Owners of 450-class electric model helicopters need a small servo that works the tail rotor's pitch through a pushrod. It has to sit on the tail boom itself, near the tail. The product is a micro RC servo complete with its boom mount. Owners set the tail's neutral by moving and turning the servo on the boom. Tail strikes are common, so a crash should leave the servo and mount fit to use again, after a repair at the field with small spares and a screwdriver.

The buyer makes small moulded plastic components and miniature drives. Its tool room can take on at most ten moulds for this product, and final assembly is by hand. Dealers will also ask for other positions of servo and boom in batches of a few hundred, which may not need a new mould.

| Need | Target or limit |
|---|---|
| Volume | 20,000 a year |
| Tail boom | round tube, 12 mm |
| Pushrod | 1.3 mm hole; stroke at least 16 mm |
| Push on the rod | 9 N peak, 2 N lasting |
| Speed, unloaded | 60° in 0.12 s |
| Command | 1 to 2 ms pulses for 45° each way, 2.7 V up to the supply |
| Supply | 4.8 V, 2.9 W at most, three-pole JR plug at 2.54 mm |
| Spare arms | standard 20-tooth, 4 mm micro spline |
| Free play at the arm | 2.5° at most |
| Room with the arm swinging, without lead | 45 mm along the boom, 40 mm across, 32 mm along the output |
| Mass with mount and lead | 14 g at most |
| Surroundings | -10 to 50 °C, random vibration 0.04 g²/Hz |

# The design

**What the pushrod asks of the motor**

A 16 mm stroke from 45° each way needs an arm of at least 8 / sin 45° = 11.3 mm. I put the working hole at 13 mm, which gives 2 × 13 × sin 45° = 18.4 mm, and a second hole at 10.2 mm for owners who want less throw. The torque is greatest with the arm square to the rod: 9 N × 13 mm = 0.117 N m.

At 4.8 V, 2.9 W allows 0.6 A. A bought flat-sided brushed motor, 8 × 6 × 8 mm, gives 1 mN m stalled at that current and 17,500 rpm free. If the gears pass 60%, the torque needs a reduction of at least 0.117 / (0.001 × 0.6) = 195. The speed, 500° a second or 83 rpm, allows at most 210. I choose four spur meshes, 10:54, 10:41, 9:31 and 9:24, in all 203:1. Stalled, the output gives 0.12 N m; running free it turns at 86 rpm.

Three meshes would save a gear. But at the 5.2 mm centres used here, a 9:53 last pair has a module of only 0.17, against 0.3, and about half as much stress again on the same face width. Four it is.

**Four meshes in 21 mm**

The gears could stand in a row. The centres would then add up to 4.9 + 3 × 5.2 = 20.5 mm, where folding them back and forth between two axes needs 10.1. The row makes the whole unit 10.4 mm longer, about 50 mm, and the limit is 45. So the first and third gears turn on one 1 mm hardened pin, and the second turns under the output gear, on the output's own axis. The case comes to 21 × 11 mm and 20.5 mm high without its bosses.

Feedback comes from a bought potentiometer under the output. Its hardened 1.1 mm shaft does three jobs: it measures the angle, carries the second gear and steadies the output gear from below.

With about 88% passed at each mesh, the stalled torques run back from the output as 0.12, 0.051, 0.017, 0.005 and 0.001 N m. The last mesh carries 0.117 N m / 3.78 mm = 31 N. On a 3.2 mm face that is about 31 / (3.2 × 0.3 × 0.45) = 72 MPa at the tooth root, too much for plain nylon. The third gear is therefore glass-filled nylon, and the output gear glass-filled PBT, so that the hardest-worked teeth are an unlike pair. The first gear is plain PA6, which fills its thin hub. The second is acetal, since its small teeth would be too weak in nylon. All four are moulded. The motor's pinion has only 0.25 mm between bore and tooth root, so it is brass, turned from drawn pinion wire and pressed on a knurled shaft.

The output runs in a plain bearing in the case, 4.5 mm across and about 2 mm long. With rod and tooth forces at their worst together, moments about the potentiometer's nose give (9 × 14.8 + 35 × 6.5) / 9.4 = 38 N there, or about 4 MPa. A greased plain bearing can carry that at 86 rpm; the ABS's wear under glass-filled PBT is to be tested. I core it small and ream it, because its play shows at the arm.

The case has three ABS mouldings. Gears go in from above, motor and potentiometer from below, and one deck in the middle case holds the seats of motor, pin and potentiometer. One half of one mould thus sets all three seats. The raised deck also locates the top case, which holds the output bearing and the pin's upper end. Four 1.2 × 15 mm screws from below clamp the stack.

**Hanging it from the boom**

I could mould the boom rings onto the case. Then every new servo position needs a case mould, and a crash that breaks a ring scraps the servo. Instead the servo drops into a window in a flat plate, and two clamps carry the plate. Only the plate changes between variants, so it is routed and tapped from 2 mm rigid PVC sheet, with no tool of its own. It weighs about 480 mm² × 2 mm × 1.4 mg/mm³ = 1.34 g; aluminium would weigh nearly twice that.

The clamps are one glass-filled nylon moulding used twice, 34.2 mm apart. A 2 mm screw closes each ring's slit. At a friction of 0.2, holding 9 N along the boom takes 45 N of grip, shared by two rings. Slackened, they slide and turn for setting.

Two M2 nylon screws hold the servo and are meant to be the weak link: 2.07 mm² × 60 MPa is about 124 N each. The servo's tabs are 2.8 mm thick, to outlast them. The clamps' posts leave no room for nuts behind them, so the plate itself is tapped.

The arm is moulded nylon, pressed on the standard spline. A 2 × 4 mm screw holds it there, with its head sunk level with the arm's top. The arm's underside lies 1.0 mm further forward than the rings' highest point.

**Board and lead**

The motor's two terminals and the potentiometer's three pins solder straight into the board, so they need no wires. A small controller times the pulse, reads the potentiometer and switches a bridge of four MOSFETs. It also measures the motor's current across a shunt, and limits it. Its plain input would need 0.7 × 4.8 = 3.4 V, so the command goes to its comparator, set at 1.5 V. After 2 s of stall it quarters the drive. That leaves 0.03 N m, or 2.3 N at the rod on paper, for a lasting 2 N. The three-core lead leaves through a notch 0.2 mm lower than a core, which grips it. The supply is the plug's middle pole, so a reversed plug swaps only ground and command.

**Putting it together**

The pinion goes on the motor; at 1.94 mm over the teeth it passes the motor's 2.37 mm seat. Pin, potentiometer and motor are pressed in, then the board is soldered and programmed. The gears follow, greased, then top case, cover and screws. On the mount, the plate goes on the clamps first, because the nylon screws' heads overhang the plate screws. Plug and lead pass the window, the servo follows tilted, and the nylon screws go in. The arm is pressed on last, with the servo at neutral, and its screw driven in. Four screws open the case for service.

**Against the brief**

- Volume and tooling: nine moulds meet the limit of ten, and a variant needs only a new plate. Hand assembly of 20,000 a year has yet to be timed.
- Boom and pushrod hole: met, 12 and 1.3 mm. The grip on the boom is to be tested.
- Stroke: met at the outer hole, 18.4 mm. The inner hole gives 14.4.
- Push: 9.2 N peak and 2.3 N lasting on paper at 20 °C. At 50 °C copper's resistance is 12% higher, which leaves a peak of 9.4 / 1.12 = 8.4 N: missed. The motor needs a winding of lower resistance but the same torque per ampere, under the same current limit. Also to be tested, since the gears' 60% is assumed and the second gear's teeth have little to spare in heat.
- Speed: 60° in 0.116 s at the motor's own free speed. Drag in the gears may use up that 3% margin; to be tested. If it does, the motor needs a higher free speed with no less torque.
- Command: to be tested; the control program has yet to run on a real board.
- Supply: 4.8 × 0.606 = 2.91 W at stall with the board's 6 mA. That would be 0.01 W over the limit on paper, and a running motor thrown into reverse can draw nearly twice its stall current. So the board holds the motor's current to 98% of 0.6 A: 4.8 × (0.98 × 0.6 + 0.006) = 2.85 W, with 9.2 N at the rod. That leaves the measurement 1.7% either way, so each board is calibrated when it is programmed. The current is to be tested. The plug is met.
- Spare arms: met, 20 teeth on 4 mm.
- Free play: estimated at 2.0° as moulded; to be tested.
- Room: met, 40.1 × 35.9 × 27.5 mm with the arm at its stop.
- Mass: estimated at 12 g; to be weighed.
- Temperature and vibration: to be tested.
- Crash: not shown. A screw's pull can act at its centre, 2.7 mm from the case. With M2.5 screws of 200 N and a tab floor of 1.2 mm, that would be 200 × 2.7 / (11 × 1.2² / 6) = 205 MPa, and ABS breaks near 40. With M2 screws and a floor of 2.8 mm it is 124 × 2.7 / (11 × 2.8² / 6) = 23 MPa, and about 27 at the top of the ribs, or 36 there if dry nylon holds to 80 MPa. But the corner between tab and case is sharp in the model, and a notch factor of 1.5 makes the 27 there 40 MPa. It needs a fillet before the screws can be said to go first. In flight the rod's 9 N, 12.5 mm above the plate, lifts a screw with only 9 × 12.5 / 28 = 4 N. Pull tests must settle it, for the thin end walls behind the tabs too. The tabs are 2.8 / 1.05 = 2.7 times as thick as those walls, so they may sink or hold voids; the first mouldings must be cut open to see. A blow along the rod breaks a screw only at 124 × 28 / 12.5 = 278 N, while 9 N already puts 72 MPa on the last teeth. These strip first, so the spares must include gears, or the arm needs a weak link. A broken screw leaves a stub in the plate with nothing to turn it by; its tip needs a slot.

There are some other weak spots. The second gear's small teeth would reach an estimated 48 MPa at the motor's full stall current, and moist nylon can yield at 45. At 9 N they still see 48 × 9 / 9.4 = 46 MPa, so this gear is acetal, which yields at about 60, but nearer 50 in air of 50 °C. Its mould must allow for acetal's greater shrinkage, and its teeth have yet to be tried at stall in that heat. In dry air, with play and tolerances opening the centres, the motor mesh just loses continuous contact, so some servos will run rough. That stays open: the mesh needs closer centres, and with them a first gear that swells less than PA6. On its spline alone, the arm could work loose in vibration. An arm lost in flight can send the helicopter into someone, so every servo comes with the arm's screw fitted. Nothing seals the case against water.

design.py (build123d, millimetres) builds the pieces and their assembly, and ends with product, the parts list, where each made piece names the folder of its shop programs. Its other words: bodies: what moves as one, the first standing still; joins: how the copies of a body hold; joints: a tree, each at 0 in the pose drawn; stops: copies that meet at the end of a range; couples: gears, screws, belts and cables; cables: drawn only; order: each copy with the way it comes from, and how far; show: about six seconds of the product at work; part_of: the larger machine; yearly: how many are made in a year; spec: the ratings, loads, sizes and flows of such a product; drives: what moves each axis; tools: tool points with their payload; tolerances: datums, sizes and fits that matter, by piece. Part 1 of 2:

FILE: design.py
"""The servo's own frame: x along the boom, y across the plate, z along the output, z = 0 on the plate's front face."""
from math import acos, atan2, cos, degrees, hypot, pi, radians, sin, tan

from build123d import *


# Case
CASE_L, CASE_W, CASE_R = 21, 11, 0.5
WALL = ROOF = 1.05
DRAFT = 0.6
EDGE_R, INSIDE_R = 0.4, 0.3
TOP_Z, BOTTOM_Z = 5.5, -15
UPPER_SEAM, LOWER_SEAM = -3.5, -13.2
DECK_TOP, DECK_UNDER = -2.95, -4
PILOT_PLAY, LEAD_IN = 0.05, 0.2
TAB_SPAN, TAB_T, TAB_SLOT = 29.5, 2.8, 2.2  # thick enough to outlast the nylon screws
TAB_RIB_W, TAB_RIB_H = 1.2, 0.6
BOSS_D, BOSS_Z, BOSS_R = 10.4, 7.2, 0.6
PIN_BOSS_D, PIN_BOSS_Z = 5.4, 7.1
LABEL_L, LABEL_W, LABEL_T, LABEL_R, LABEL_X = 6.6, 10, 0.1, 0.4, -6.8

# Case screws and their corner posts
SCREW_INSET = 1.45
SCREW_X, SCREW_Y = CASE_L / 2 - SCREW_INSET, CASE_W / 2 - SCREW_INSET
CORNERS = [(sx * SCREW_X, sy * SCREW_Y) for sx in (-1, 1) for sy in (-1, 1)]
CASE_SCREW_D, CASE_SCREW_L, CASE_SCREW_Z = 1.2, 15, -14.2
SMALL_PILOT, SMALL_CLEAR, CASE_PILOT_Z = 0.95, 1.3, 4.4
TOP_POST_R, POST_R, COVER_POST_R, HEAD_ROOM_R = 1.4, 1.65, 2.2, 1.25

# Gear train, 203:1, greased
MESHES = [(0.15, 10, 54), (0.2, 10, 41), (0.25, 9, 31), (0.3, 9, 24)]  # module, pinion, wheel, from the motor on
RATIOS = [wheel / pinion for _, pinion, wheel in MESHES]
MOTOR_X, PIN_X, OUTPUT_X = -5.1, -0.2, 5
CENTRES = [PIN_X - MOTOR_X] + 3 * [OUTPUT_X - PIN_X]
PRESSURE_ANGLE, TIP_CLEARANCE = 20, 0.05
BACKLASHES = [0.045, 0.03, 0.02, 0.015]  # as moulded; the fast meshes leave their nylon room to swell, the last keeps the horn tight
# Each wheel takes the profile shift that its pinion and the centres leave. The acetal pinion of the third mesh gets most, as its wheel is glass-filled.
PINION_SHIFTS = [0.75, 0.5, 0.8, 0.6]
TIP_RADII = [(0.97, 4.25), (1.28, 4.35), (1.51, 4.22), (1.78, 4.03)]  # pinion, wheel
GEAR_Z = [-2.75, -1.85, -0.55, 1.65]  # undersides of the first, second, third and output gear
WHEEL_FACE = [0.7, 1.1, 2, 3.2]
SECOND_ROOM_D = 9  # a shallow relief in walls and posts, round the largest wheel
GEAR_ROOF_Z = 5.05
END_PLAY, JOURNAL_PLAY, BUSH_PLAY = 0.05, 0.06, 0.02
RUNNING_PLAYS, BORE_TOLERANCE = [0.05, 0.04, 0.04], 0.03  # first, second and third gear; the smallest bore still clears its shaft
PIN_PRESS, NOSE_PRESS = 0.01, 0.03  # in the deck
SEAT_PLAY, KEY_PLAY = 0.12, 0.04  # the bodies behind the noses are free, and keyed
GEAR_LENGTH = [above - END_PLAY - z for z, above in zip(GEAR_Z, (GEAR_Z[2], GEAR_Z[3], GEAR_ROOF_Z))]
PIN_D, PIN_L, PIN_Z = 1, 12, -5.55  # DIN 6325 dowel; its top bears on 1.2 mm of a socket without play
PIN_SOCKET_Z, PIN_ROOM_D, THRUST_D = 6.6, 4, 2.2
# A push on the horn goes through the second gear's hub into a ribbed pad on the deck, past the potentiometer
PAD_D, PAD_ANGLE, DECK_RIB_W, DECK_RIB_H, DECK_RIB_L = 4.2, 120, 0.8, 0.9, 4.2
OUTPUT_ROOM_D, SLEEVE_D, GROOVE_Z = 8.6, 6.2, 6.3
BEARING_D = 4.5  # reamed
SHOULDER_D, SHOULDER_Z, JOURNAL_D = 5.8, GEAR_ROOF_Z - 2 * END_PLAY, BEARING_D - JOURNAL_PLAY
SPLINE_D, SPLINE_ROOT, SPLINE_TEETH, SPLINE_Z, SPLINE_TOP = 4, 3.6, 20, 7.4, 10.2  # 20-tooth micro servo spline
HORN_PILOT_D, HORN_PILOT_Z = 1.6, 6.2
WHEEL_CORE_D, WHEEL_HUB_D, WHEEL_CORE_DEPTH = 4.6, 3, 2
GATES, GATE_R, DIMPLE_D, DIMPLE_DEPTH = 3, 2.6, 1.1, 0.25  # the dimples keep the gates' marks off the next wheel
TRAVEL, LUG_ANGLE, LUG_RADII, LUG_Z = 90, 30, (3.2, 4.15), 6.1
PULSE_SWING, SWING_LIMIT = 45, 80  # each way: for 1 to 2 ms, and for any pulse

# Motor and pinion
MOTOR_D, MOTOR_FLATS, MOTOR_L, MOTOR_NOSE_D, NOSE_L = 8, 6, 8, 2.4, 0.8
MOTOR_SHAFT_D, MOTOR_SHAFT_L = 0.7, 2.8
KNURL_D, KNURL_TEETH, KNURL_GROOVE_R = 0.75, 10, 0.06  # its crests cut into the pinion's drilled bore
ARMATURE_D, ARMATURE_L, AIR_GAP = 5.2, 5.4, 0.15
MOTOR_PIN_D, MOTOR_PINS = 0.5, [(1, 1.35), (1, -1.35)]  # off centre, so the board fits one polarity only
PINION_Z, PINION_L, PINION_LEAD_IN = -2.95, 1.8, 0.08

# Potentiometer
POT_D, POT_H, POT_NOSE_D, POT_ANGLE = 7.5, 3, 2.6, 220
POT_COLLAR_D, POT_SHAFT_D, POT_FLAT, POT_FLAT_Z, POT_TIP_Z = 1.5, 1.1, 0.3, 3, 4.7
FLAT_GRIP, SHAFT_END_ROOM = 0.02, 0.3  # the output gear pinches the flat, and no gear bears on the shaft's tip or collar
POT_KEY_W, POT_KEY_OUT = 1.2, 0.5
POT_PIN_D, POT_PIN_Y, POT_PIN_PITCH = 0.4, -1.4, 1.4
POT_Z, POCKET_Z = DECK_UNDER - POT_H, -6.4
PROP_L, PROP_Y, PROP_R = 1.6, 2.7, 0.6  # two props of the cover stand behind opposite sides of its rim
WEB_CORE_D, WEB_CORE_Y = 2.2, 3  # core holes in the web between the two pockets

# Board
BOARD_T, BOARD_Z, BOARD_PLAY, BOARD_SLACK = 0.8, -12.05, 0.12, 0.1  # its power parts face the cover
BOARD_FACE = BOARD_Z - BOARD_T
TERMINAL_Z = BOARD_FACE - 0.6  # the five terminals stand out past the case's rim, and take the board in plain view
LEDGE_L, LEDGE_W = 0.9, 0.6
MOTOR_HOLE_D, POT_HOLE_D = 0.8, 0.7
LEAD_PAD_X, LEAD_PAD_PITCH = 8, 1.25

# Lead, and its JR plug at 2.54 pitch
CORE_D = 1.05
NOTCH_W, NOTCH_H = 3 * CORE_D + 0.35, CORE_D - 0.2  # case and cover pinch the lead as its strain relief
PLUG_L, PLUG_W, PLUG_T, PLUG_PITCH = 14, 7.9, 2.7, 2.54
CONTACT_L, CONTACT_W, CONTACT_BORE = 11, 1.6, 1.2
PLUG_NOSE, PLUG_MOUTH, PLUG_BEVEL, LATCH_L = 1, 1, 0.5, 3

# Horn, pressed on its spline and held by a screw
HORN_ANGLE = 11.5
HORN_Z, HORN_TOP, HUB_Z = 7.7, 12.5, 9.0
HUB_D, COLLAR_D, ARM_T = 10, 6.2, 1.8
RECESS_D, RECESS_DEPTH, HORN_HOLE_D = 6.2, 1.4, 2.3
HUB_CORE_D, HUB_CORE_DEPTH, SPLINE_PRESS = 8.2, 1.4, 0.06
ROD_HOLES, ROD_HOLE_D = (10.2, 13), 1.3
TIP_R, ARM_SHOULDER = 2.5, (5, -6)
FACETS, FACET_ANGLE, FIRST_FACET = 5, 30, 20
HORN_SCREW_L = 4  # ends short of the pilot's floor; the head lies level with the horn's top

# Support plate
PLATE_L, PLATE_W, PLATE_T, PLATE_R = 38.8, 21.4, 2, 9
TONGUE_L, NOTCH_Y, PLATE_CORNER_R = 29, -6, 1
WINDOW_PLAY = 0.3  # lets the servo in tilted, lead first
NYLON_X, NYLON_D, NYLON_PITCH, NYLON_L = 13.2, 2, 0.4, 5  # meant to break first in a crash, at 124 N; the plate's thread bears 240
NYLON_HEAD_D, NYLON_HEAD_H, NYLON_SLOT = 3.8, 1.3, 0.5
CLAMP_X, TAPPER_D, TAPPER_CLEAR, TAPPER_PILOT = 17.1, 2, 2.2, 1.6
PLATE_SCREW_L = 6

# Heads of the thread-forming screws: diameter, height, washer
PLATE_SCREW_HEAD = (3.3, 1.4, 4.4)
CASE_SCREW_HEAD, PINCH_SCREW_HEAD = (2.3, 0.8), (3.8, 1.6)

# Boom clamp, for a 12 mm tail boom
BOOM_D, RING_D, RING_W, RING_EDGE = 12, 15.4, 5, 0.3
BOOM_Y, BOOM_Z = -17.5, 2
CLAMP_POST_W, CLAMP_POST_T, CLAMP_POST_FOOT, CLAMP_POST_Y = 4.2, 4, BOOM_Y + 0.5, 4.2
CLAMP_POST_R, CLAMP_POST_END_R = 0.7, 1.9
LUG_END_Z, LUG_BLEND_R = 3.3, 0.6
SLIT_W, PINCH_L, PINCH_SKIN = 1, 8, 0.6  # the pinch screw draws the slit shut on the boom
CLAMP_BACK_Z, PINCH_Y = -PLATE_T - CLAMP_POST_T, BOOM_Y + RING_D / 2

UP = (Align.CENTER, Align.CENTER, Align.MIN)
DOWN = (Align.CENTER, Align.CENTER, Align.MAX)


def level(z):
    return Plane.XY.offset(z)


def polar(radius, angle):
    return radius * cos(angle), radius * sin(angle)


def rim(shape, z):
    """The edges that lie flat at height z."""
    return shape.edges().filter_by(lambda e: abs(e.bounding_box().min.Z - z) + abs(e.bounding_box().max.Z - z) < 1e-3)


def room_outline(post_r, inset=0):
    """The case's inside, seen along z: a rectangle less the four corner posts."""
    reach = 2 * CASE_W
    with BuildSketch(mode=Mode.PRIVATE) as outline:
        Rectangle(CASE_L - 2 * (WALL + inset), CASE_W - 2 * (WALL + inset))
        for x, y in CORNERS:
            with Locations((x + reach / 4 * x / SCREW_X, y + reach / 4 * y / SCREW_Y)):
                side = reach / 2 + 2 * (post_r + inset)
                RectangleRounded(side, side, post_r + inset, mode=Mode.SUBTRACT)
    return outline.sketch


def involute(angle):
    return tan(angle) - angle


def gear_outline(module, teeth, shift, backlash, tip_r, root_r):
    """Involute teeth with round roots; one tooth points along +x."""
    pressure = radians(PRESSURE_ANGLE)
    base_r, foot_r = module * teeth / 2 * cos(pressure), root_r + 0.25 * module
    half = (pi / 2 + 2 * shift * tan(pressure) - backlash / 2 / module) / teeth + involute(pressure)

    def flank(radius):
        return half - involute(acos(min(base_r / radius, 1)))

    radii = [foot_r + (tip_r - foot_r) * k / 6 for k in range(7)]
    step, edges = 2 * pi / teeth, []
    for middle in (k * step for k in range(teeth)):
        rising = [polar(r, middle - flank(r)) for r in radii]
        falling = [polar(r, middle + flank(r)) for r in reversed(radii)]
        edges += [Edge.make_spline([Vector(p) for p in rising]),
                  Edge.make_three_point_arc(rising[-1], polar(tip_r, middle), falling[0]),
                  Edge.make_spline([Vector(p) for p in falling]),
                  Edge.make_three_point_arc(falling[-1], polar(root_r, middle + step / 2), polar(foot_r, middle + step - flank(foot_r)))]
    return Face(Wire(edges))


def pinion_outline(mesh):
    module, teeth, _ = MESHES[mesh]
    tip_r, mate_r = TIP_RADII[mesh]
    return gear_outline(module, teeth, PINION_SHIFTS[mesh], BACKLASHES[mesh], tip_r, CENTRES[mesh] - mate_r - TIP_CLEARANCE)


def wheel_outline(mesh):
    module, pinion, teeth = MESHES[mesh]
    mate_r, tip_r = TIP_RADII[mesh]
    pressure = radians(PRESSURE_ANGLE)
    working = acos(module * (pinion + teeth) / 2 * cos(pressure) / CENTRES[mesh])
    both_shifts = (involute(working) - involute(pressure)) * (pinion + teeth) / 2 / tan(pressure)
    return gear_outline(module, teeth, both_shifts - PINION_SHIFTS[mesh], BACKLASHES[mesh], tip_r, CENTRES[mesh] - mate_r - TIP_CLEARANCE)


def serration(root_d, crest_d, teeth):
    tooth = ((root_d, -0.38), (crest_d, -0.12), (crest_d, 0.12), (root_d, 0.38))
    return Face(Wire.make_polygon([polar(d / 2, (k + part) * 2 * pi / teeth) for k in range(teeth) for d, part in tooth]))


def spline_outline(under=0):
    return serration(SPLINE_ROOT - under, SPLINE_D - under, SPLINE_TEETH)


def sector(inner, outer, start, end):
    a, b, middle = radians(start), radians(end), radians(start + end) / 2
    return Face(Wire([Edge.make_line(polar(inner, a), polar(outer, a)),
                      Edge.make_three_point_arc(polar(outer, a), polar(outer, middle), polar(outer, b)),
                      Edge.make_line(polar(outer, b), polar(inner, b)),
                      Edge.make_three_point_arc(polar(inner, b), polar(inner, middle), polar(inner, a))]))


def top_case_room():
    """The gear chamber, with the pin's socket, the stop lug's groove and the screws' pilots."""
    with BuildPart(mode=Mode.PRIVATE) as room:
        extrude(level(UPPER_SEAM) * room_outline(TOP_POST_R), TOP_Z - ROOF - UPPER_SEAM, dir=(0, 0, 1), taper=DRAFT)
        fillet(rim(room.part, TOP_Z - ROOF), INSIDE_R)
        for x, d in ((OUTPUT_X, OUTPUT_ROOM_D), (PIN_X, PIN_ROOM_D)):
            with Locations((x, 0, 0)):
                Cylinder(d / 2, GEAR_ROOF_Z, align=UP)
        with Locations((OUTPUT_X, 0, UPPER_SEAM)):
            Cylinder(SECOND_ROOM_D / 2, GEAR_Z[2] - UPPER_SEAM, align=UP)
        with Locations((PIN_X, 0, GEAR_ROOF_Z)):
            Cylinder(PIN_D / 2, PIN_SOCKET_Z - GEAR_ROOF_Z, align=UP)
            Cone(PIN_D / 2 + LEAD_IN, PIN_D / 2, LEAD_IN / 2, align=UP)
        # The groove runs round the output's bearing; its ends are the stops
        end = TRAVEL + LUG_ANGLE / 2
        groove = Pos(OUTPUT_X, 0, GEAR_ROOF_Z) * sector(SLEEVE_D / 2, OUTPUT_ROOM_D / 2, -end, end)
        extrude(groove, GROOVE_Z - GEAR_ROOF_Z, dir=(0, 0, 1), taper=DRAFT)
        with Locations(level(UPPER_SEAM)), Locations(*CORNERS):
            depth = CASE_PILOT_Z - UPPER_SEAM
            taper = depth * tan(radians(DRAFT))
            Cone(SMALL_PILOT / 2 + taper / 4, SMALL_PILOT / 2 - 3 * taper / 4, depth, align=UP)
            Cone(CASE_SCREW_D / 2, SMALL_PILOT / 2, LEAD_IN, align=UP)
    return room.part


def make_top_case(bore=BEARING_D):
    with BuildPart() as case:
        # Tabs, with a rib along each edge and an open slot
        with BuildSketch():
            RectangleRounded(TAB_SPAN, CASE_W, CASE_R)
        extrude(amount=TAB_T + TAB_RIB_H, taper=DRAFT)
        fillet(rim(case.part, TAB_T + TAB_RIB_H), EDGE_R)
        with BuildSketch(Plane.YZ):
            with Locations((0, TAB_T)):
                Trapezoid(CASE_W - 2 * TAB_RIB_W + TAB_RIB_H, TAB_RIB_H, 50, rotation=180, align=(Align.CENTER, Align.MAX))
        extrude(amount=TAB_SPAN, both=True, mode=Mode.SUBTRACT)
        with BuildSketch():
            with Locations(*[(side * (NYLON_X + TAB_SLOT / 2), 0) for side in (-1, 1)]):
                SlotCenterToCenter(TAB_SLOT, TAB_SLOT)
        extrude(amount=TAB_T, mode=Mode.SUBTRACT)
        # Shell above and below the tabs
        with BuildSketch() as plan:
            RectangleRounded(CASE_L, CASE_W, CASE_R)
        extrude(amount=TOP_Z, taper=DRAFT)
        fillet(rim(case.part, TOP_Z), EDGE_R / 2)
        extrude(plan.sketch, -UPPER_SEAM, dir=(0, 0, -1), taper=DRAFT)
        # Bosses over the output and the gear pin
        for x, d, z in ((PIN_X, PIN_BOSS_D, PIN_BOSS_Z), (OUTPUT_X, BOSS_D, BOSS_Z)):
            with BuildSketch(Plane.XZ.shift_origin((x, 0, 0))) as section:
                with Locations((0, TOP_Z - ROOF)):
                    Rectangle(d / 2, z - TOP_Z + ROOF, align=Align.MIN)
                fillet(section.vertices().group_by(Axis.Y)[-1].sort_by(Axis.X)[-1], BOSS_R)
            revolve(axis=Axis((x, 0, 0), (0, 0, 1)))
        add(top_case_room(), mode=Mode.SUBTRACT)
        # The output's plain bearing, 2 mm long and greased; it turns at 86 rpm at most
        with Locations((OUTPUT_X, 0, GEAR_ROOF_Z)):
            Cylinder(bore / 2, BOSS_Z - GEAR_ROOF_Z, align=UP, mode=Mode.SUBTRACT)
            Cone(BEARING_D / 2 + LEAD_IN, 0, BEARING_D / 2 + LEAD_IN, align=UP, mode=Mode.SUBTRACT)
    return case.part


def pot_outline(play=0, key_play=0):
    with BuildSketch(mode=Mode.PRIVATE) as outline:
        Circle((POT_D + play) / 2)
        Rectangle((POT_D + play) / 2 + POT_KEY_OUT, POT_KEY_W + key_play, align=(Align.MIN, Align.CENTER))
    return outline.sketch


def motor_outline(play=0, key_play=0):
    with BuildSketch(mode=Mode.PRIVATE) as outline:
        Circle((MOTOR_D + play) / 2)
        Rectangle(MOTOR_FLATS + key_play, 2 * MOTOR_D, mode=Mode.INTERSECT)
    return outline.sketch


def middle_case_room():
    """The room under the deck: board ledges, keyed pockets for motor and potentiometer, screw holes and the lead's notch."""
    with BuildPart(mode=Mode.PRIVATE) as room:
        extrude(level(LOWER_SEAM) * room_outline(POST_R), POCKET_Z - LOWER_SEAM, dir=(0, 0, 1), taper=DRAFT)
        with BuildSketch(level(POCKET_Z)):
            with GridLocations(2 * (SCREW_X - POST_R), CASE_W - 2 * WALL, 2, 2):
                Rectangle(2 * LEDGE_L, 2 * LEDGE_W)
        extrude(amount=BOARD_Z - POCKET_Z, taper=DRAFT, mode=Mode.SUBTRACT)
        # The motor's way in, past two of the posts
        extrude(Pos(MOTOR_X, 0, POCKET_Z) * motor_outline(SEAT_PLAY + LEAD_IN, KEY_PLAY + LEAD_IN), POCKET_Z - LOWER_SEAM, dir=(0, 0, -1), taper=-DRAFT)
        with BuildSketch(level(POCKET_Z)):
            with Locations((MOTOR_X, 0)):
                add(motor_outline(SEAT_PLAY, KEY_PLAY))
            with GridLocations(0, 2 * WEB_CORE_Y, 1, 2):
                Circle(WEB_CORE_D / 2)
        extrude(amount=DECK_UNDER - POCKET_Z)
        fillet(rim(room.part, DECK_UNDER), INSIDE_R)
        extrude(Pos(OUTPUT_X, 0, POCKET_Z) * pot_outline(SEAT_PLAY, KEY_PLAY), DECK_UNDER - POCKET_Z, dir=(0, 0, 1))
        # Lead-ins of both pockets and both seats
        extrude(Pos(MOTOR_X, 0, POCKET_Z) * motor_outline(SEAT_PLAY + LEAD_IN, KEY_PLAY + LEAD_IN), 2 * LEAD_IN, dir=(0, 0, 1), taper=30)
        extrude(Pos(OUTPUT_X, 0, POCKET_Z) * pot_outline(SEAT_PLAY + LEAD_IN, KEY_PLAY + LEAD_IN), 2 * LEAD_IN, dir=(0, 0, 1), taper=30)
        for x, d in ((MOTOR_X, MOTOR_NOSE_D), (OUTPUT_X, POT_NOSE_D)):
            with Locations((x, 0, DECK_UNDER)):
                Cone((d + LEAD_IN) / 2, (d - LEAD_IN) / 2, LEAD_IN, align=UP)
        with Locations(level(LOWER_SEAM)), Locations(*CORNERS):
            length = UPPER_SEAM - LOWER_SEAM
            Cone(SMALL_CLEAR / 2 + length * tan(radians(DRAFT)), SMALL_CLEAR / 2, length, align=UP)
        with Locations((CASE_L / 2 - WALL / 2, 0, LOWER_SEAM)):
            Box(2 * WALL, NOTCH_W, BOARD_FACE - LOWER_SEAM, align=UP)
    return room.part


def make_middle_case():
    with BuildPart() as case:
        with BuildSketch(level(LOWER_SEAM)):
            RectangleRounded(CASE_L, CASE_W, CASE_R)
        extrude(amount=UPPER_SEAM - LOWER_SEAM, taper=DRAFT)
        # The raised deck pilots the top case
        extrude(level(UPPER_SEAM) * room_outline(TOP_POST_R, PILOT_PLAY), DECK_TOP - UPPER_SEAM, dir=(0, 0, 1))
        chamfer(rim(case.part, DECK_TOP), LEAD_IN)
        # Thrust face and seat of the gear pin
        with Locations((PIN_X, 0, DECK_TOP)):
            Cylinder(THRUST_D / 2, GEAR_Z[0] - END_PLAY - DECK_TOP, align=UP)
        with Locations((PIN_X, 0, PIN_Z)):
            Cylinder((PIN_D - PIN_PRESS) / 2, -PIN_Z, align=UP, mode=Mode.SUBTRACT)
        with Locations((PIN_X, 0, GEAR_Z[0] - END_PLAY)):
            Cone((PIN_D - PIN_PRESS) / 2, (PIN_D + LEAD_IN) / 2, LEAD_IN, align=DOWN, mode=Mode.SUBTRACT)
        # Thrust pad under the second gear, open toward the first; its ribs lead the load to the walls
        pad = Pos(OUTPUT_X, 0, DECK_TOP) * sector(POT_COLLAR_D / 2, PAD_D / 2, -PAD_ANGLE, PAD_ANGLE)
        extrude(pad, GEAR_Z[1] - END_PLAY - DECK_TOP, dir=(0, 0, 1))
        with Locations((OUTPUT_X, 0, DECK_TOP)), PolarLocations(POT_NOSE_D / 2, 3, -90, 270):
            Box(DECK_RIB_L - POT_NOSE_D / 2, DECK_RIB_W, DECK_RIB_H, align=(Align.MIN, Align.CENTER, Align.MIN))
        # Seats of the motor's and the potentiometer's nose
        for x, d in ((MOTOR_X, MOTOR_NOSE_D), (OUTPUT_X, POT_NOSE_D)):
            with Locations((x, 0, DECK_UNDER)):
                Cylinder((d - NOSE_PRESS) / 2, -DECK_UNDER, align=UP, mode=Mode.SUBTRACT)
        add(middle_case_room(), mode=Mode.SUBTRACT)
    return case.part


def cover_recesses():
    """Corner recesses for the screw heads, with their holes."""
    with BuildPart(mode=Mode.PRIVATE) as recesses:
        with BuildSketch(level(BOTTOM_Z)):
            with Locations(*[(x * (1 + HEAD_ROOM_R / SCREW_X), y * (1 + HEAD_ROOM_R / SCREW_Y)) for x, y in CORNERS]):
                RectangleRounded(4 * HEAD_ROOM_R, 4 * HEAD_ROOM_R, HEAD_ROOM_R)
        extrude(amount=CASE_SCREW_Z - BOTTOM_Z)
        with Locations(level(CASE_SCREW_Z)), Locations(*CORNERS):
            Cylinder(SMALL_CLEAR / 2, LOWER_SEAM - CASE_SCREW_Z, align=UP)
    return recesses.part


def prop_outlines(outer, play=0):
    """The cover's two props, either side of the potentiometer's axis, out to y = outer."""
    with BuildSketch(mode=Mode.PRIVATE) as outlines:
        with Locations((OUTPUT_X, 0)), GridLocations(0, PROP_Y - play + outer, 1, 2):
            RectangleRounded(PROP_L + 2 * play, outer - PROP_Y + play, PROP_R + play)
    return outlines.sketch


def cover_room():
    """The room for the board's parts, and the lower half of the lead's notch."""
    with BuildPart(mode=Mode.PRIVATE) as room:
        extrude(level(BOTTOM_Z + ROOF) * room_outline(COVER_POST_R), BOARD_FACE - BOTTOM_Z - ROOF, dir=(0, 0, 1))
        extrude(level(BOTTOM_Z) * prop_outlines(CASE_W / 2), -BOTTOM_Z, dir=(0, 0, 1), mode=Mode.SUBTRACT)
        fillet(rim(room.part, BOTTOM_Z + ROOF), INSIDE_R)
        with Locations((CASE_L / 2 - WALL / 2, 0, BOARD_FACE)):
            Box(2 * WALL, NOTCH_W, NOTCH_H, align=DOWN)
    return room.part


def make_bottom_cover():
    lip_z, tip_z = BOARD_FACE - BOARD_SLACK, POT_Z - END_PLAY
    with BuildPart() as cover:
        with BuildSketch(level(BOTTOM_Z)):
            RectangleRounded(CASE_L, CASE_W, CASE_R)
        extrude(amount=LOWER_SEAM - BOTTOM_Z)
        fillet(rim(cover.part, BOTTOM_Z), EDGE_R)
        # What the room leaves of this step are the props' feet and four lips, which locate the cover and hold the board on its ledges
        extrude(level(LOWER_SEAM) * room_outline(POST_R, PILOT_PLAY), lip_z - LOWER_SEAM, dir=(0, 0, 1))
        add(cover_room(), mode=Mode.SUBTRACT)
        add(cover_recesses(), mode=Mode.SUBTRACT)
        # The props pass the board through its notches
        with BuildSketch(level(lip_z)):
            add(prop_outlines(CASE_W / 2 - WALL - PILOT_PLAY))
        extrude(amount=tip_z - lip_z, taper=DRAFT)
        chamfer(rim(cover.part, tip_z), LEAD_IN)
    return cover.part


def make_label():
    with BuildPart() as label:
        with BuildSketch():
            RectangleRounded(LABEL_L, LABEL_W, LABEL_R)
        extrude(amount=LABEL_T)
    return label.part


def gate_dimples():
    with BuildPart(mode=Mode.PRIVATE) as dimples:
        with PolarLocations(GATE_R, GATES):
            Cone(DIMPLE_D / 2, DIMPLE_D / 2 - DIMPLE_DEPTH / 2, DIMPLE_DEPTH, align=UP)
    return dimples.part


def compound_gear(stage, shaft_d):
    """The wheel of one mesh under the pinion of the next."""
    bore = (shaft_d + RUNNING_PLAYS[stage]) / 2
    with BuildPart() as gear:
        extrude(wheel_outline(stage), WHEEL_FACE[stage], dir=(0, 0, 1))
        add(gate_dimples(), mode=Mode.SUBTRACT)
        extrude(pinion_outline(stage + 1), GEAR_LENGTH[stage], dir=(0, 0, 1))
        Cylinder(bore, GEAR_LENGTH[stage], align=UP, mode=Mode.SUBTRACT)
        Cone(bore + LEAD_IN / 2, bore, LEAD_IN, align=UP, mode=Mode.SUBTRACT)
    return gear.part


def make_first_gear():
    return compound_gear(0, PIN_D)


def make_second_gear():
    return compound_gear(1, POT_SHAFT_D)


def make_third_gear():
    return compound_gear(2, PIN_D)


def output_gear_room():
    """The keyed socket for the potentiometer's shaft, and the ring that cores out the wheel."""
    with BuildPart(mode=Mode.PRIVATE) as room:
        with Locations(level(GEAR_Z[3])):
            Cylinder(WHEEL_CORE_D / 2, WHEEL_CORE_DEPTH, align=UP)
            Cylinder(WHEEL_HUB_D / 2, WHEEL_CORE_DEPTH, align=UP, mode=Mode.SUBTRACT)
            fillet(rim(room.part, GEAR_Z[3] + WHEEL_CORE_DEPTH), INSIDE_R)
            add(gate_dimples())
            Cylinder(POT_SHAFT_D / 2, POT_TIP_Z + SHAFT_END_ROOM - GEAR_Z[3], align=UP)
            Cone(POT_SHAFT_D / 2 + LEAD_IN, POT_SHAFT_D / 2, LEAD_IN, align=UP)
        with BuildSketch(Plane.XZ) as flat:
            with Locations((POT_SHAFT_D / 2 - POT_FLAT - FLAT_GRIP, POT_FLAT_Z + LEAD_IN)):
                Rectangle(2 * POT_FLAT, POT_TIP_Z, align=Align.MIN)
            chamfer(flat.vertices().group_by(Axis.Y)[0].sort_by(Axis.X)[0], LEAD_IN)
        extrude(amount=POT_SHAFT_D, both=True, mode=Mode.SUBTRACT)
    return room.part


def make_output_gear():
    wheel_top = GEAR_Z[3] + WHEEL_FACE[3]
    with BuildPart() as gear:
        extrude(level(SPLINE_Z) * spline_outline(), SPLINE_TOP - SPLINE_Z, dir=(0, 0, 1))
        with Locations(level(SPLINE_TOP)):
            Cone(SPLINE_ROOT / 2 - END_PLAY + SPLINE_D, SPLINE_ROOT / 2 - END_PLAY, SPLINE_D, align=DOWN, mode=Mode.INTERSECT)
        extrude(level(GEAR_Z[3]) * wheel_outline(3), WHEEL_FACE[3], dir=(0, 0, 1))
        with Locations(level(wheel_top)):
            Cylinder(SHOULDER_D / 2, SHOULDER_Z - wheel_top, align=UP)
            Cylinder(JOURNAL_D / 2, SPLINE_Z - wheel_top, align=UP)
        # Stop lug; it stands in the teeth that never mesh
        extrude(level(GEAR_Z[3]) * sector(*LUG_RADII, -LUG_ANGLE / 2, LUG_ANGLE / 2), LUG_Z - GEAR_Z[3], dir=(0, 0, 1))
        # Pilot for a 2 mm horn screw
        with Locations(level(HORN_PILOT_Z)):
            Cylinder(HORN_PILOT_D / 2, SPLINE_TOP - HORN_PILOT_Z, align=UP, mode=Mode.SUBTRACT)
        add(output_gear_room(), mode=Mode.SUBTRACT)
    return gear.part


def make_pinion():
    with BuildPart() as pinion:
        extrude(pinion_outline(0), PINION_L, dir=(0, 0, 1))
        Cylinder(MOTOR_SHAFT_D / 2, PINION_L, align=UP, mode=Mode.SUBTRACT)
        chamfer(rim(pinion.part, 0).filter_by(GeomType.CIRCLE).sort_by(SortBy.LENGTH)[-1], PINION_LEAD_IN)
    return pinion.part


def make_gear_pin():
    with BuildPart() as pin:
        Cylinder(PIN_D / 2, PIN_L, align=UP)
        chamfer(pin.edges().filter_by(GeomType.CIRCLE), PIN_D / 10)
    return pin.part


def terminal(d, length):
    """A stiff solder pin with a tapered tip, hanging from z = 0."""
    with BuildPart(mode=Mode.PRIVATE) as pin:
        Cylinder(d / 2, length, align=DOWN)
        chamfer(rim(pin.part, -length), d / 4)
    return pin.part


def make_motor():
    pin = terminal(MOTOR_PIN_D, DECK_UNDER - MOTOR_L - TERMINAL_Z)
    with BuildPart() as motor:
        extrude(motor_outline(), MOTOR_L, dir=(0, 0, -1))
        fillet(rim(motor.part, 0), EDGE_R)
        Cylinder(MOTOR_NOSE_D / 2, NOSE_L, align=UP)
        with Locations((0, 0, NOSE_L)):
            Cylinder((MOTOR_SHAFT_D + BUSH_PLAY) / 2, MOTOR_L, align=DOWN, mode=Mode.SUBTRACT)
        with Locations((0, 0, -MOTOR_L / 2)):
            Cylinder(ARMATURE_D / 2 + AIR_GAP, ARMATURE_L + 2 * AIR_GAP, mode=Mode.SUBTRACT)
        with Locations(level(-MOTOR_L)), Locations(*MOTOR_PINS):
            add(pin)
    return motor.part


def make_motor_rotor():
    with BuildPart() as shaft:
        with Locations((0, 0, MOTOR_SHAFT_L)):
            Cylinder(MOTOR_SHAFT_D / 2, MOTOR_SHAFT_L + MOTOR_L - NOSE_L - END_PLAY, align=DOWN)
        chamfer(rim(shaft.part, MOTOR_SHAFT_L), 2 * END_PLAY)
        # Straight knurl
        with BuildSketch(level(PINION_Z - DECK_UNDER)):
            Circle(KNURL_D / 2)
            with PolarLocations(KNURL_D / 2, KNURL_TEETH):
                Circle(KNURL_GROOVE_R, mode=Mode.SUBTRACT)
        extrude(amount=PINION_L - LEAD_IN)
        with Locations((0, 0, -MOTOR_L / 2)):
            Cylinder(ARMATURE_D / 2, ARMATURE_L)
    return shaft.part


def make_potentiometer():
    pin = terminal(POT_PIN_D, POT_Z - TERMINAL_Z)
    with BuildPart() as pot:
        extrude(level(POT_Z) * pot_outline(), POT_H, dir=(0, 0, 1))
        chamfer(rim(pot.part, DECK_UNDER), LEAD_IN)
        with Locations(level(DECK_UNDER)):
            Cylinder(POT_NOSE_D / 2, NOSE_L, align=UP)
        with Locations(level(POT_Z + WALL)):
            Cylinder((POT_COLLAR_D + BUSH_PLAY) / 2, POT_H + NOSE_L, align=UP, mode=Mode.SUBTRACT)
        with Locations((0, POT_PIN_Y, POT_Z)), GridLocations(POT_PIN_PITCH, 0, 3, 1):
            add(pin)
    return pot.part


def make_potentiometer_shaft():
    foot = POT_Z + WALL + END_PLAY
    with BuildPart() as shaft:
        with Locations(level(foot)):
            Cylinder(POT_COLLAR_D / 2, GEAR_Z[1] - SHAFT_END_ROOM - foot, align=UP)
            Cylinder(POT_SHAFT_D / 2, POT_TIP_Z - foot, align=UP)
        chamfer(rim(shaft.part, POT_TIP_Z), LEAD_IN / 2)
        with Locations((POT_SHAFT_D / 2 - POT_FLAT, 0, POT_FLAT_Z)):
            Box(POT_FLAT, POT_SHAFT_D, POT_TIP_Z, align=(Align.MIN, Align.CENTER, Align.MIN), mode=Mode.SUBTRACT)
    return shaft.part


# The board lies face down, so its y runs against the servo's
MOTOR_PADS = [(MOTOR_X + x, y) for x, y in MOTOR_PINS]
POT_PADS = [(OUTPUT_X + k * POT_PIN_PITCH, -POT_PIN_Y) for k in (-1, 0, 1)]


def board_outline(inset=0):
    with BuildSketch(mode=Mode.PRIVATE) as outline:
        add(room_outline(POST_R, BOARD_PLAY + inset))
        add(prop_outlines(CASE_W, BOARD_PLAY + inset), mode=Mode.SUBTRACT)
    return outline.sketch


def make_control_board():
    with BuildPart() as board:
        extrude(board_outline(), BOARD_T, dir=(0, 0, 1))
        with Locations(*MOTOR_PADS):
            Cylinder(MOTOR_HOLE_D / 2, BOARD_T, align=UP, mode=Mode.SUBTRACT)
        with Locations(*POT_PADS):
            Cylinder(POT_HOLE_D / 2, BOARD_T, align=UP, mode=Mode.SUBTRACT)
    return board.part


def horn_room():
    """The splined socket, and the ring that cores out the hub."""
    with BuildPart(mode=Mode.PRIVATE) as room:
        with Locations(level(HUB_Z)):
            Cylinder(HUB_CORE_D / 2, HUB_CORE_DEPTH, align=UP)
            Cylinder(COLLAR_D / 2, HUB_CORE_DEPTH, align=UP, mode=Mode.SUBTRACT)
        fillet(rim(room.part, HUB_Z + HUB_CORE_DEPTH), INSIDE_R)
        extrude(level(HORN_Z) * spline_outline(SPLINE_PRESS), SPLINE_TOP - HORN_Z, dir=(0, 0, 1))
        with Locations(level(HORN_Z)):
            Cone(SPLINE_D / 2 + LEAD_IN / 2, SPLINE_ROOT / 2 - LEAD_IN / 2, 2 * LEAD_IN, align=UP)
    return room.part


def make_horn():
    with BuildPart() as horn:
        # One arm: a straight flank, and one that widens to a shoulder
        with BuildSketch(level(HORN_TOP)):
            with BuildLine():
                slant = atan2(ARM_SHOULDER[0] - TIP_R, ROD_HOLES[1] + ARM_SHOULDER[1])
                tip = CenterArc((0, -ROD_HOLES[1]), TIP_R, 180, 180 - degrees(slant))
                Polyline(tip @ 1, ARM_SHOULDER, (HUB_D / 2 - EDGE_R / 2, 0), (-TIP_R, 0), tip @ 0)
            make_face()
            Circle(HUB_D / 2)
        extrude(amount=-ARM_T)
        with Locations(level(HUB_Z)):
            Cylinder(HUB_D / 2, HORN_TOP - HUB_Z, align=UP)
        fillet(rim(horn.part, HORN_TOP), EDGE_R)
        with Locations(level(HORN_Z)):
            Cylinder(COLLAR_D / 2, HUB_Z - HORN_Z, align=UP)
        # Screw recess and pushrod holes
        with Locations(level(HORN_TOP)):
            Cone(RECESS_D / 2 - EDGE_R, RECESS_D / 2, RECESS_DEPTH, align=DOWN, mode=Mode.SUBTRACT)
            fillet(rim(horn.part, HORN_TOP - RECESS_DEPTH), EDGE_R)
            fillet(rim(horn.part, HORN_TOP).filter_by(GeomType.CIRCLE).filter_by(lambda e: abs(e.radius - RECESS_D / 2) < 1e-3), INSIDE_R)
            Cylinder(HORN_HOLE_D / 2, HORN_TOP - SPLINE_TOP, align=DOWN, mode=Mode.SUBTRACT)
            with Locations(*[(0, -radius) for radius in ROD_HOLES]):
                Cylinder(ROD_HOLE_D / 2, ARM_T, align=DOWN, mode=Mode.SUBTRACT)
        # Facets
        with BuildSketch(level(HUB_Z)):
            with PolarLocations(HUB_D / 2 * cos(radians(FACET_ANGLE / 2)), FACETS, FIRST_FACET, FACETS * FACET_ANGLE):
                Rectangle(HUB_D / 2, HUB_D / 2, align=(Align.MIN, Align.CENTER))
        extrude(amount=HORN_TOP - HUB_Z, mode=Mode.SUBTRACT)
        add(horn_room(), mode=Mode.SUBTRACT)
    return horn.part


def plate_outline():
    with BuildSketch(mode=Mode.PRIVATE) as outline:
        Rectangle(TONGUE_L, PLATE_W)
        with Locations((0, NOTCH_Y)):
            Rectangle(PLATE_L, PLATE_W / 2 - NOTCH_Y, align=(Align.CENTER, Align.MIN))
        fillet(outline.vertices().filter_by(lambda v: v.Y < 0), PLATE_CORNER_R)
        fillet(outline.vertices().group_by(Axis.Y)[-1], PLATE_R)
    return outline.sketch


def window_outline():
    return RectangleRounded(CASE_L + 2 * WINDOW_PLAY, CASE_W + 2 * WINDOW_PLAY, PLATE_CORNER_R, mode=Mode.PRIVATE)


def make_support_plate():
    window = window_outline()
    with BuildPart() as plate:
        extrude(plate_outline(), PLATE_T, dir=(0, 0, -1))
        extrude(window, PLATE_T, dir=(0, 0, -1), mode=Mode.SUBTRACT)
        with GridLocations(2 * NYLON_X, 0, 2, 1):
            Hole(NYLON_D / 2)  # tapped M2
        with GridLocations(2 * CLAMP_X, 0, 2, 1):
            Hole(TAPPER_CLEAR / 2)
    return plate.part


def clamp_holes():
    """The plate screw's pilot, and the pinch screw's way through the post into the lug."""
    with BuildPart(mode=Mode.PRIVATE) as holes:
        with Locations((0, 0, CLAMP_BACK_Z)):
            Cylinder(TAPPER_PILOT / 2, CLAMP_POST_T, align=UP)
        with Locations((0, PINCH_Y, CLAMP_BACK_Z)):
            Cylinder(TAPPER_CLEAR / 2, CLAMP_POST_T - SLIT_W / 2, align=UP)
            Cylinder(TAPPER_PILOT / 2, LUG_END_Z - PINCH_SKIN - CLAMP_BACK_Z, align=UP)
    return holes.part


def make_boom_clamp():
    boom = Plane.YZ.shift_origin((0, BOOM_Y, BOOM_Z))
    with BuildPart() as clamp:
        # Ring, drafted both ways from the parting line round its middle
        with BuildSketch(boom):
            Circle(RING_D / 2)
        extrude(amount=RING_W / 2, both=True, taper=2 * DRAFT)
        fillet(clamp.edges().filter_by(GeomType.CIRCLE).filter_by(lambda e: abs(e.center().X) > RING_W / 4), RING_EDGE)
        # Post, along the ring's back
        with BuildSketch(level(CLAMP_BACK_Z)) as post:
            with Locations((0, CLAMP_POST_FOOT)):
                Rectangle(CLAMP_POST_W, CLAMP_POST_Y - CLAMP_POST_FOOT, align=(Align.CENTER, Align.MIN))
            fillet(post.vertices().group_by(Axis.Y)[-1], CLAMP_POST_END_R)
        bar = extrude(amount=CLAMP_POST_T, mode=Mode.PRIVATE)
        add(bar.fillet(CLAMP_POST_R, rim(bar, CLAMP_BACK_Z)))
        # Half-round lug, the pinch screw's nut
        with BuildSketch(level(-PLATE_T)):
            with Locations((0, PINCH_Y - CLAMP_POST_W / 2)):
                SlotCenterToCenter(CLAMP_POST_W, CLAMP_POST_W, rotation=90)
        extrude(amount=LUG_END_Z + PLATE_T)
        fillet(rim(clamp.part, LUG_END_Z).group_by(Axis.Y)[-1], EDGE_R)
        # Blend from the lug's end into the ring
        rise = LUG_END_Z + LUG_BLEND_R - BOOM_Z
        reach = RING_D / 2 + LUG_BLEND_R
        centre = Vector((reach ** 2 - rise ** 2) ** 0.5, rise)
        with BuildSketch(boom):
            Polygon((0, 0), (centre.X, rise - 2 * LUG_BLEND_R), centre, align=None)
            with Locations(centre):
                Circle(LUG_BLEND_R, mode=Mode.SUBTRACT)
        extrude(amount=CLAMP_POST_W / 2 - EDGE_R / 2, both=True)
        # Bore with a lead-in at both mouths
        with Locations(boom):
            Cylinder(BOOM_D / 2, RING_W, mode=Mode.SUBTRACT)
        chamfer(clamp.edges().filter_by(GeomType.CIRCLE).filter_by(lambda e: abs(e.radius - BOOM_D / 2) < 1e-3), RING_EDGE)
        with Locations((0, BOOM_Y, -PLATE_T)):
            Box(RING_W, NOTCH_Y - SLIT_W / 2 - BOOM_Y, SLIT_W, align=(Align.CENTER, Align.MIN, Align.MAX), mode=Mode.SUBTRACT)
        add(clamp_holes(), mode=Mode.SUBTRACT)
    return clamp.part


def tapping_screw(d, length, head_d, head_h, washer_d=0):
    """A thread-forming screw with a cross recess: pointed, or blunt if it has a washer head."""
    point_l, tip_r = (0.2 * d, 0.35 * d) if washer_d else (0.8 * d, 0.1 * d)
    with BuildPart() as screw:
        Cylinder(head_d / 2, head_h, align=UP)
        fillet(rim(screw.part, head_h), 0.55 * head_h)
        if washer_d:
            Cylinder(washer_d / 2, 0.3 * head_h, align=UP)
        Cylinder(d / 2, length - point_l, align=DOWN)
        with Locations((0, 0, -length)):
            Cone(tip_r, d / 2, point_l, align=UP)
        for angle in (0, 90):
            with BuildSketch(Plane.XZ.rotated((0, 0, angle))):
                Polygon((-0.3 * head_d, head_h), (-0.1 * head_d, 0.3 * head_h), (0.1 * head_d, 0.3 * head_h), (0.3 * head_d, head_h), align=None)
            extrude(amount=0.07 * head_d, both=True, mode=Mode.SUBTRACT)
    return screw.part


def make_case_screw():
    return tapping_screw(CASE_SCREW_D, CASE_SCREW_L, *CASE_SCREW_HEAD)


def make_plate_screw():
    return tapping_screw(TAPPER_D, PLATE_SCREW_L, *PLATE_SCREW_HEAD)


def make_pinch_screw():
    return tapping_screw(TAPPER_D, PINCH_L, *PINCH_SCREW_HEAD)


def make_horn_screw():
    return tapping_screw(TAPPER_D, HORN_SCREW_L, *PLATE_SCREW_HEAD)


def make_nylon_screw():
    with BuildPart() as screw:
        Cylinder(NYLON_HEAD_D / 2, NYLON_HEAD_H, align=UP)
        fillet(rim(screw.part, NYLON_HEAD_H), EDGE_R)
        Cylinder(NYLON_D / 2, NYLON_L, align=DOWN)
        chamfer(rim(screw.part, -NYLON_L), LEAD_IN)
        with Locations((0, 0, NYLON_HEAD_H)):
            Box(NYLON_HEAD_D, NYLON_SLOT, NYLON_HEAD_H / 2, align=DOWN, mode=Mode.SUBTRACT)
    return screw.part


def make_plug():
    """Its wire end is at x = 0; two bevelled edges key it."""
    ahead = (Align.MIN, Align.CENTER, Align.CENTER)
    with BuildPart() as plug:
        Box(PLUG_L, PLUG_W, PLUG_T, align=ahead)
        chamfer(plug.edges().filter_by(Axis.X).group_by(Axis.Z)[-1], PLUG_BEVEL)
        with GridLocations(0, PLUG_PITCH, 1, 3):
            Box(PLUG_L - PLUG_NOSE, CONTACT_W, CONTACT_W, align=ahead, mode=Mode.SUBTRACT)
            Box(PLUG_L, PLUG_MOUTH, PLUG_MOUTH, align=ahead, mode=Mode.SUBTRACT)
        with Locations((PLUG_L / 2, 0, 0)), GridLocations(0, PLUG_PITCH, 1, 3):
            Box(LATCH_L, CONTACT_BORE, PLUG_T, align=UP, mode=Mode.SUBTRACT)
    return plug.part


def make_plug_contact():
    with BuildPart() as contact:
        Box(CONTACT_L, CONTACT_W, CONTACT_W, align=(Align.MIN, Align.CENTER, Align.CENTER))
        Box(CONTACT_L, CONTACT_BORE, CONTACT_BORE, align=(Align.MIN, Align.CENTER, Align.CENTER), mode=Mode.SUBTRACT)
    return contact.part


HEEL_Y, HEEL_Z = EDGE_R - CASE_W / 2, BOTTOM_Z + EDGE_R
LEAN = acos((RING_D / 2 - EDGE_R) / hypot(HEEL_Y - BOOM_Y, BOOM_Z - HEEL_Z)) - atan2(HEEL_Y - BOOM_Y, BOOM_Z - HEEL_Z)
SERVO = Pos(0, 0, EDGE_R - HEEL_Y * sin(LEAN) - HEEL_Z * cos(LEAN)) * Rot(degrees(LEAN), 0, 0)
OUTPUT_AXIS = [0, -sin(LEAN), cos(LEAN)]


def placed(x, y, z, turn=0):
    return SERVO * Pos(x, y, z) * Rot(0, 0, turn)


def from_behind(x, y, z):
    return placed(x, y, z) * Rot(180, 0, 0)


def point(x, y, z):
    return list(placed(x, y, z).position)


def way(x, y, z):
    return list((Rot(degrees(LEAN), 0, 0) * Pos(x, y, z)).position)


def pinion_angle(mesh, wheel_angle, bearing):
    """How a pinion stands when it meshes with a wheel at wheel_angle; bearing points from the wheel to it."""
    pitch = 360 / MESHES[mesh][1]
    return (bearing + 180 + pitch / 2 - (wheel_angle - bearing) * RATIOS[mesh]) % pitch


THIRD_ANGLE = pinion_angle(3, HORN_ANGLE, 180)
SECOND_ANGLE = pinion_angle(2, THIRD_ANGLE, 0)
FIRST_ANGLE = pinion_angle(1, SECOND_ANGLE, 180)
MOTOR_ANGLE = pinion_angle(0, FIRST_ANGLE, 180)

# The flat lead's middle, from the case to the plug: x, y, height, heading and roll. It turns over in its first bend.
LEAD_WAY = [(14.8, 8, 4.4, 22, 35), (18.6, 10.2, 4.4, 42, 50), (19.9, 13.4, 4.3, 95, 80), (17.3, 16.5, 3.9, 152, 115),
            (11.9, 18.8, 3, 153, 135), (7.4, 21.6, 2.1, 142, 145), (3, 25.3, 1.3, 142, 165), (-1.6, 28.8, 0.6, 146, 180),
            # Its last stretch and the plug
            (-16, 37, 0.6, 150, 180), (-25, 48, 0.6, 90, 180), (-14, 58, 0.6, 0, 180), (6, 56, 0.6, -10, 180), (20, 53.5, PLUG_T / 2, -10, 180)]
PLUG = Pos(LEAD_WAY[-1][:3]) * Rot(0, 0, LEAD_WAY[-1][3])


def lead_core(k):
    """Core k of the lead (-1 ground, 0 supply, 1 signal), from its pad to its contact."""
    z = BOARD_FACE - CORE_D / 2
    through = [["case", point(LEAD_PAD_X - 0.5, k * LEAD_PAD_PITCH, z), [1, 0, 0]],
               ["case", point(CASE_L / 2 - WALL, k * CORE_D, z), [1, 0, 0]],
               ["case", point(CASE_L / 2, k * CORE_D, z), [1, 0, 0]]]
    for x, y, height, heading, roll in LEAD_WAY[:-1]:
        across = Pos(x, y, height) * Rot(0, 0, heading) * Rot(roll, 0, 0) * Pos(0, k * CORE_D, 0)
        through.append(["case", list(across.position), [*polar(1, radians(heading)), 0]])
    for depth in (0, PLUG_L - CONTACT_L):
        through.append(["case", list((PLUG * Pos(depth, -k * PLUG_PITCH, 0)).position), [*polar(1, radians(LEAD_WAY[-1][3])), 0]])
    return through

if __name__ == "__main__":
    clamp, case_screw = make_boom_clamp(), make_case_screw()
    plate_screw, pinch_screw, nylon_screw, contact = make_plate_screw(), make_pinch_screw(), make_nylon_screw(), make_plug_contact()
    assembly = Compound(children=[
        SERVO * make_support_plate(),  # Support plate-1
        *[placed(side * CLAMP_X, 0, 0) * clamp for side in (-1, 1)],  # Boom clamp
        *[from_behind(side * CLAMP_X, PINCH_Y, CLAMP_BACK_Z) * pinch_screw for side in (-1, 1)],  # Pinch screw
        *[placed(side * CLAMP_X, 0, 0, 30) * plate_screw for side in (-1, 1)],  # Plate screw
        placed(-NYLON_X, 0, TAB_T, 95) * nylon_screw,  # Nylon screw-1
        placed(NYLON_X, 0, TAB_T, 20) * nylon_screw,  # Nylon screw-2
        SERVO * make_top_case(),  # Top case-1
        SERVO * make_middle_case(),  # Middle case-1
        SERVO * make_bottom_cover(),  # Bottom cover-1
        *[from_behind(x, y, CASE_SCREW_Z) * case_screw for x, y in CORNERS],  # Case screw
        placed(LABEL_X, 0, TOP_Z) * make_label(),  # Label-1
        placed(MOTOR_X, 0, DECK_UNDER) * make_motor(),  # Motor-1
        placed(MOTOR_X, 0, DECK_UNDER) * make_motor_rotor(),  # Motor rotor-1
        placed(MOTOR_X, 0, PINION_Z, MOTOR_ANGLE) * make_pinion(),  # Pinion-1
        placed(PIN_X, 0, PIN_Z) * make_gear_pin(),  # Gear pin-1
        placed(PIN_X, 0, GEAR_Z[0], FIRST_ANGLE) * make_first_gear(),  # First gear-1
        placed(OUTPUT_X, 0, GEAR_Z[1], SECOND_ANGLE) * make_second_gear(),  # Second gear-1
        placed(PIN_X, 0, GEAR_Z[2], THIRD_ANGLE) * make_third_gear(),  # Third gear-1
        placed(OUTPUT_X, 0, 0, HORN_ANGLE) * make_output_gear(),  # Output gear-1
        placed(OUTPUT_X, 0, 0, HORN_ANGLE) * make_horn(),  # Horn-1
        placed(OUTPUT_X, 0, HORN_TOP - RECESS_DEPTH, HORN_ANGLE) * make_horn_screw(),  # Horn screw-1
        placed(OUTPUT_X, 0, 0) * make_potentiometer(),  # Potentiometer-1
        placed(OUTPUT_X, 0, 0, HORN_ANGLE) * make_potentiometer_shaft(),  # Potentiometer shaft-1
        from_behind(0, 0, BOARD_Z) * make_control_board(),  # Control board-1
        PLUG * make_plug(),  # Plug-1
        *[PLUG * Pos(PLUG_L - PLUG_NOSE - CONTACT_L, k * PLUG_PITCH, 0) * contact for k in (-1, 0, 1)],  # Plug contact
    ])

BEHIND = [-v for v in OUTPUT_AXIS]
ROD_POINT = list((placed(OUTPUT_X, 0, 0, HORN_ANGLE) * Pos(0, -ROD_HOLES[1], HORN_TOP)).position)
MOTOR_NAME = "flat-sided brushed DC motor 8 x 6 x 8 mm with knurled shaft, 4.8 V, 0.6 A and 1 mNm stalled, 17500 rpm"
POT_NAME = f"servo potentiometer 5 kohm, {POT_ANGLE} degrees, 7.5 mm, with board pins and flatted hardened shaft"
PLUG_NAME = "JR servo plug, 3 poles at 2.54 mm, 3 A"


def self_tapping(d, length):
    return [{"male": True, "d": d, "pitch": -0.35 * d, "from": [0, 0, 0], "to": [0, 0, -length]}]


def hinge(name, moves, x, z, **more):
    return {"name": name, "type": "hinge", "on": "case", "moves": moves, "at": point(x, 0, z), "axis": OUTPUT_AXIS, **more}


product = {
    "name": "Micro RC servo on a tail-boom mount",
    "yearly": 20000,
    "part_of": "450-class model helicopter",
    "pieces": {
        "Top case": {"folder": "top_case", "material": "ABS", "finish": "black plastic"},
        "Middle case": {"folder": "middle_case", "material": "ABS", "finish": "black plastic"},
        "Bottom cover": {"folder": "bottom_cover", "material": "ABS", "finish": "black plastic"},
        "Label": {"folder": "label", "material": "PET", "finish": "#9db4bd plastic"},
        "Pinion": {"folder": "pinion", "material": "brass C360", "finish": "brass"},
        "First gear": {"folder": "first_gear", "material": "PA6", "finish": "#ebe7d8 plastic"},
        "Second gear": {"folder": "second_gear", "material": "POM", "finish": "#ebe7d8 plastic"},
        "Third gear": {"folder": "third_gear", "material": "PA6-GF30", "finish": "#ebe7d8 plastic"},
        "Output gear": {"folder": "output_gear", "material": "PBT-GF30", "finish": "white plastic"},
        "Horn": {"folder": "horn", "material": "PA6", "finish": "#e2ebe8 plastic"},
        "Control board": {"folder": "control_board", "material": "FR4", "finish": "green plastic"},
        "Support plate": {"folder": "support_plate", "material": "PVC", "finish": "#f3f6ea plastic",
                          "threads": [{"male": False, "d": NYLON_D, "pitch": NYLON_PITCH, "from": [x, 0, 0], "to": [x, 0, -PLATE_T]} for x in (-NYLON_X, NYLON_X)]},
        "Boom clamp": {"folder": "boom_clamp", "material": "PA6-GF30", "finish": "black plastic"},
        "Motor": {"bought": MOTOR_NAME, "material": "steel", "finish": "nickel", "grams": 1.3},
        "Motor rotor": {"bought": MOTOR_NAME, "material": "steel", "finish": "steel", "grams": 0.6},
        "Potentiometer": {"bought": POT_NAME, "material": "PBT", "finish": "black plastic", "grams": 0.3},
        "Potentiometer shaft": {"bought": POT_NAME, "material": "stainless steel 420", "finish": "steel", "grams": 0.1},
        "Gear pin": {"bought": f"hardened and ground dowel pin {PIN_D} x {PIN_L}, DIN 6325", "material": "bearing steel 100Cr6", "finish": "steel", "grams": 0.07},
        "Case screw": {"bought": f"TAPPING {CASE_SCREW_D}x{CASE_SCREW_L}"},
        "Pinch screw": {"bought": f"TAPPING {TAPPER_D}x{PINCH_L}"},
        "Plate screw": {"bought": "washer-head thread-forming screw 2 x 6, cross recess", "material": "steel", "finish": "nickel", "grams": 0.2,
                        "threads": self_tapping(TAPPER_D, PLATE_SCREW_L)},
        "Horn screw": {"bought": "washer-head thread-forming screw 2 x 4, cross recess", "material": "steel", "finish": "nickel", "grams": 0.16,
                       "threads": self_tapping(TAPPER_D, HORN_SCREW_L)},
        "Nylon screw": {"bought": "slotted nylon cheese-head screw M2 x 5", "material": "PA6", "finish": "#d3dcdc plastic", "grams": 0.03,
                        "threads": [{"male": True, "d": NYLON_D, "pitch": NYLON_PITCH, "from": [0, 0, 0], "to": [0, 0, -NYLON_L]}]},
        "Plug": {"bought": PLUG_NAME, "material": "PA6", "finish": "black plastic", "grams": 0.2},
        "Plug contact": {"bought": PLUG_NAME, "material": "brass", "finish": "gold", "grams": 0.05},
    },
    "bodies": {
        "case": ["Middle case-1"],
        "output": ["Output gear-1", "Horn-1", "Horn screw-1", "Potentiometer shaft-1"],
        "third gear": ["Third gear-1"],
        "second gear": ["Second gear-1"],
        "first gear": ["First gear-1"],
        "rotor": ["Motor rotor-1", "Pinion-1"],
    },
    "joins": [
        ["Pinion-1", "Motor rotor-1", "press"],
        ["Gear pin-1", "Middle case-1", "press"],
        ["Motor-1", "Middle case-1", "press"],
        ["Potentiometer-1", "Middle case-1", "press"],
        ["Motor-1", "Control board-1", "solder"],
        ["Potentiometer-1", "Control board-1", "solder"],
        ["Horn-1", "Output gear-1", "press"],
        ["Label-1", "Top case-1", "glue"],
    ],
    "joints": [
        hinge("output", "output", OUTPUT_X, GROOVE_Z, range=[-TRAVEL - HORN_ANGLE, TRAVEL - HORN_ANGLE]),
        hinge("third gear", "third gear", PIN_X, GEAR_Z[2]),
        hinge("second gear", "second gear", OUTPUT_X, GEAR_Z[1]),
        hinge("first gear", "first gear", PIN_X, GEAR_Z[0]),
        hinge("motor", "rotor", MOTOR_X, DECK_UNDER),
    ],
    # The seats that set the gears' centres, and the gears' bores, are held as closely as moulding allows
    "tolerances": {
        "Middle case": {"datums": [[0, CASE_W / 2 - WALL / 2, UPPER_SEAM], [PIN_X, 0, DECK_UNDER]],
                        "features": [{"at": [x, 0, (DECK_TOP + DECK_UNDER) / 2], "position": 0.09} for x in (MOTOR_X, OUTPUT_X)]},
        "Top case": {"datums": [[0, CASE_W / 2 - WALL / 2, UPPER_SEAM], [PIN_X, 0, (GEAR_ROOF_Z + PIN_SOCKET_Z) / 2]],
                     "features": [{"at": [OUTPUT_X, 0, GROOVE_Z], "position": 0.09, "size": "H8"}]},
        **{name: {"features": [{"at": [0, 0, length / 2], "size": [-BORE_TOLERANCE, BORE_TOLERANCE]}]}
           for name, length in zip(("First gear", "Second gear", "Third gear"), GEAR_LENGTH)},
    },
    "stops": [{"joint": "output", "at": side * TRAVEL - HORN_ANGLE, "between": ["Output gear-1", "Top case-1"]} for side in (-1, 1)],
    "couples": [
        {"follows": "third gear", "drive": "output", "ratio": -RATIOS[3], "between": ["Third gear-1", "Output gear-1"]},
        {"follows": "second gear", "drive": "third gear", "ratio": -RATIOS[2], "between": ["Second gear-1", "Third gear-1"]},
        {"follows": "first gear", "drive": "second gear", "ratio": -RATIOS[1], "between": ["First gear-1", "Second gear-1"]},
        {"follows": "motor", "drive": "first gear", "ratio": -RATIOS[0], "between": ["Pinion-1", "First gear-1"]},
    ],
    # 1 mN m through 203:1 at 60% gives 0.12 N m; 17500 rpm gives 60 degrees in 0.12 s
    "drives": [{"joint": "output", "by": ["Motor-1", "Motor rotor-1"], "rated": 0.03, "peak": 0.12, "speed": 500, "brake": False}],
    "tools": [{"on": "Horn-1", "at": ROD_POINT, "payload_kg": 0.2}],
    # One rail: 4.8 V from the tail gyro or receiver, 6 mA at rest and 0.6 A stalled, through the plug (3 A) and the red and brown cores (28 AWG, 1.4 A).
    # Logic: the same rail through an RC filter, 6 mA, for the ATtiny416 (U1) and the potentiometer.
    # Command: the orange core, with pulses from 2.7 V up to the rail, to U1's comparator, which switches at 1.5 V and feeds its timer.
    # Motor: a bridge of four 12 A MOSFETs, each on its own pin of U1, with 4 us of dead time; the motor's terminals are soldered into the board.
    # Current: a 50 milliohm shunt in the bridge's ground, through an amplifier, to U1's converter; calibrated when U1 is programmed.
    # Potentiometer: across the logic rail, its wiper to U1's converter; its three pins are soldered into the board.
    # U1's program, which comes with the board, closes the loop, keeps within SWING_LIMIT, holds the motor to 98% of 0.6 A and quarters the drive after 2 s of stall.
    # There is no brake, fan or stop button: pulling the plug stops the drive.
    "cables": [{"d": CORE_D, "finish": finish, "through": lead_core(k)} for k, finish in ((-1, "#4a2c22 plastic"), (0, "#d2182a plastic"), (1, "#f26f1e plastic"))],
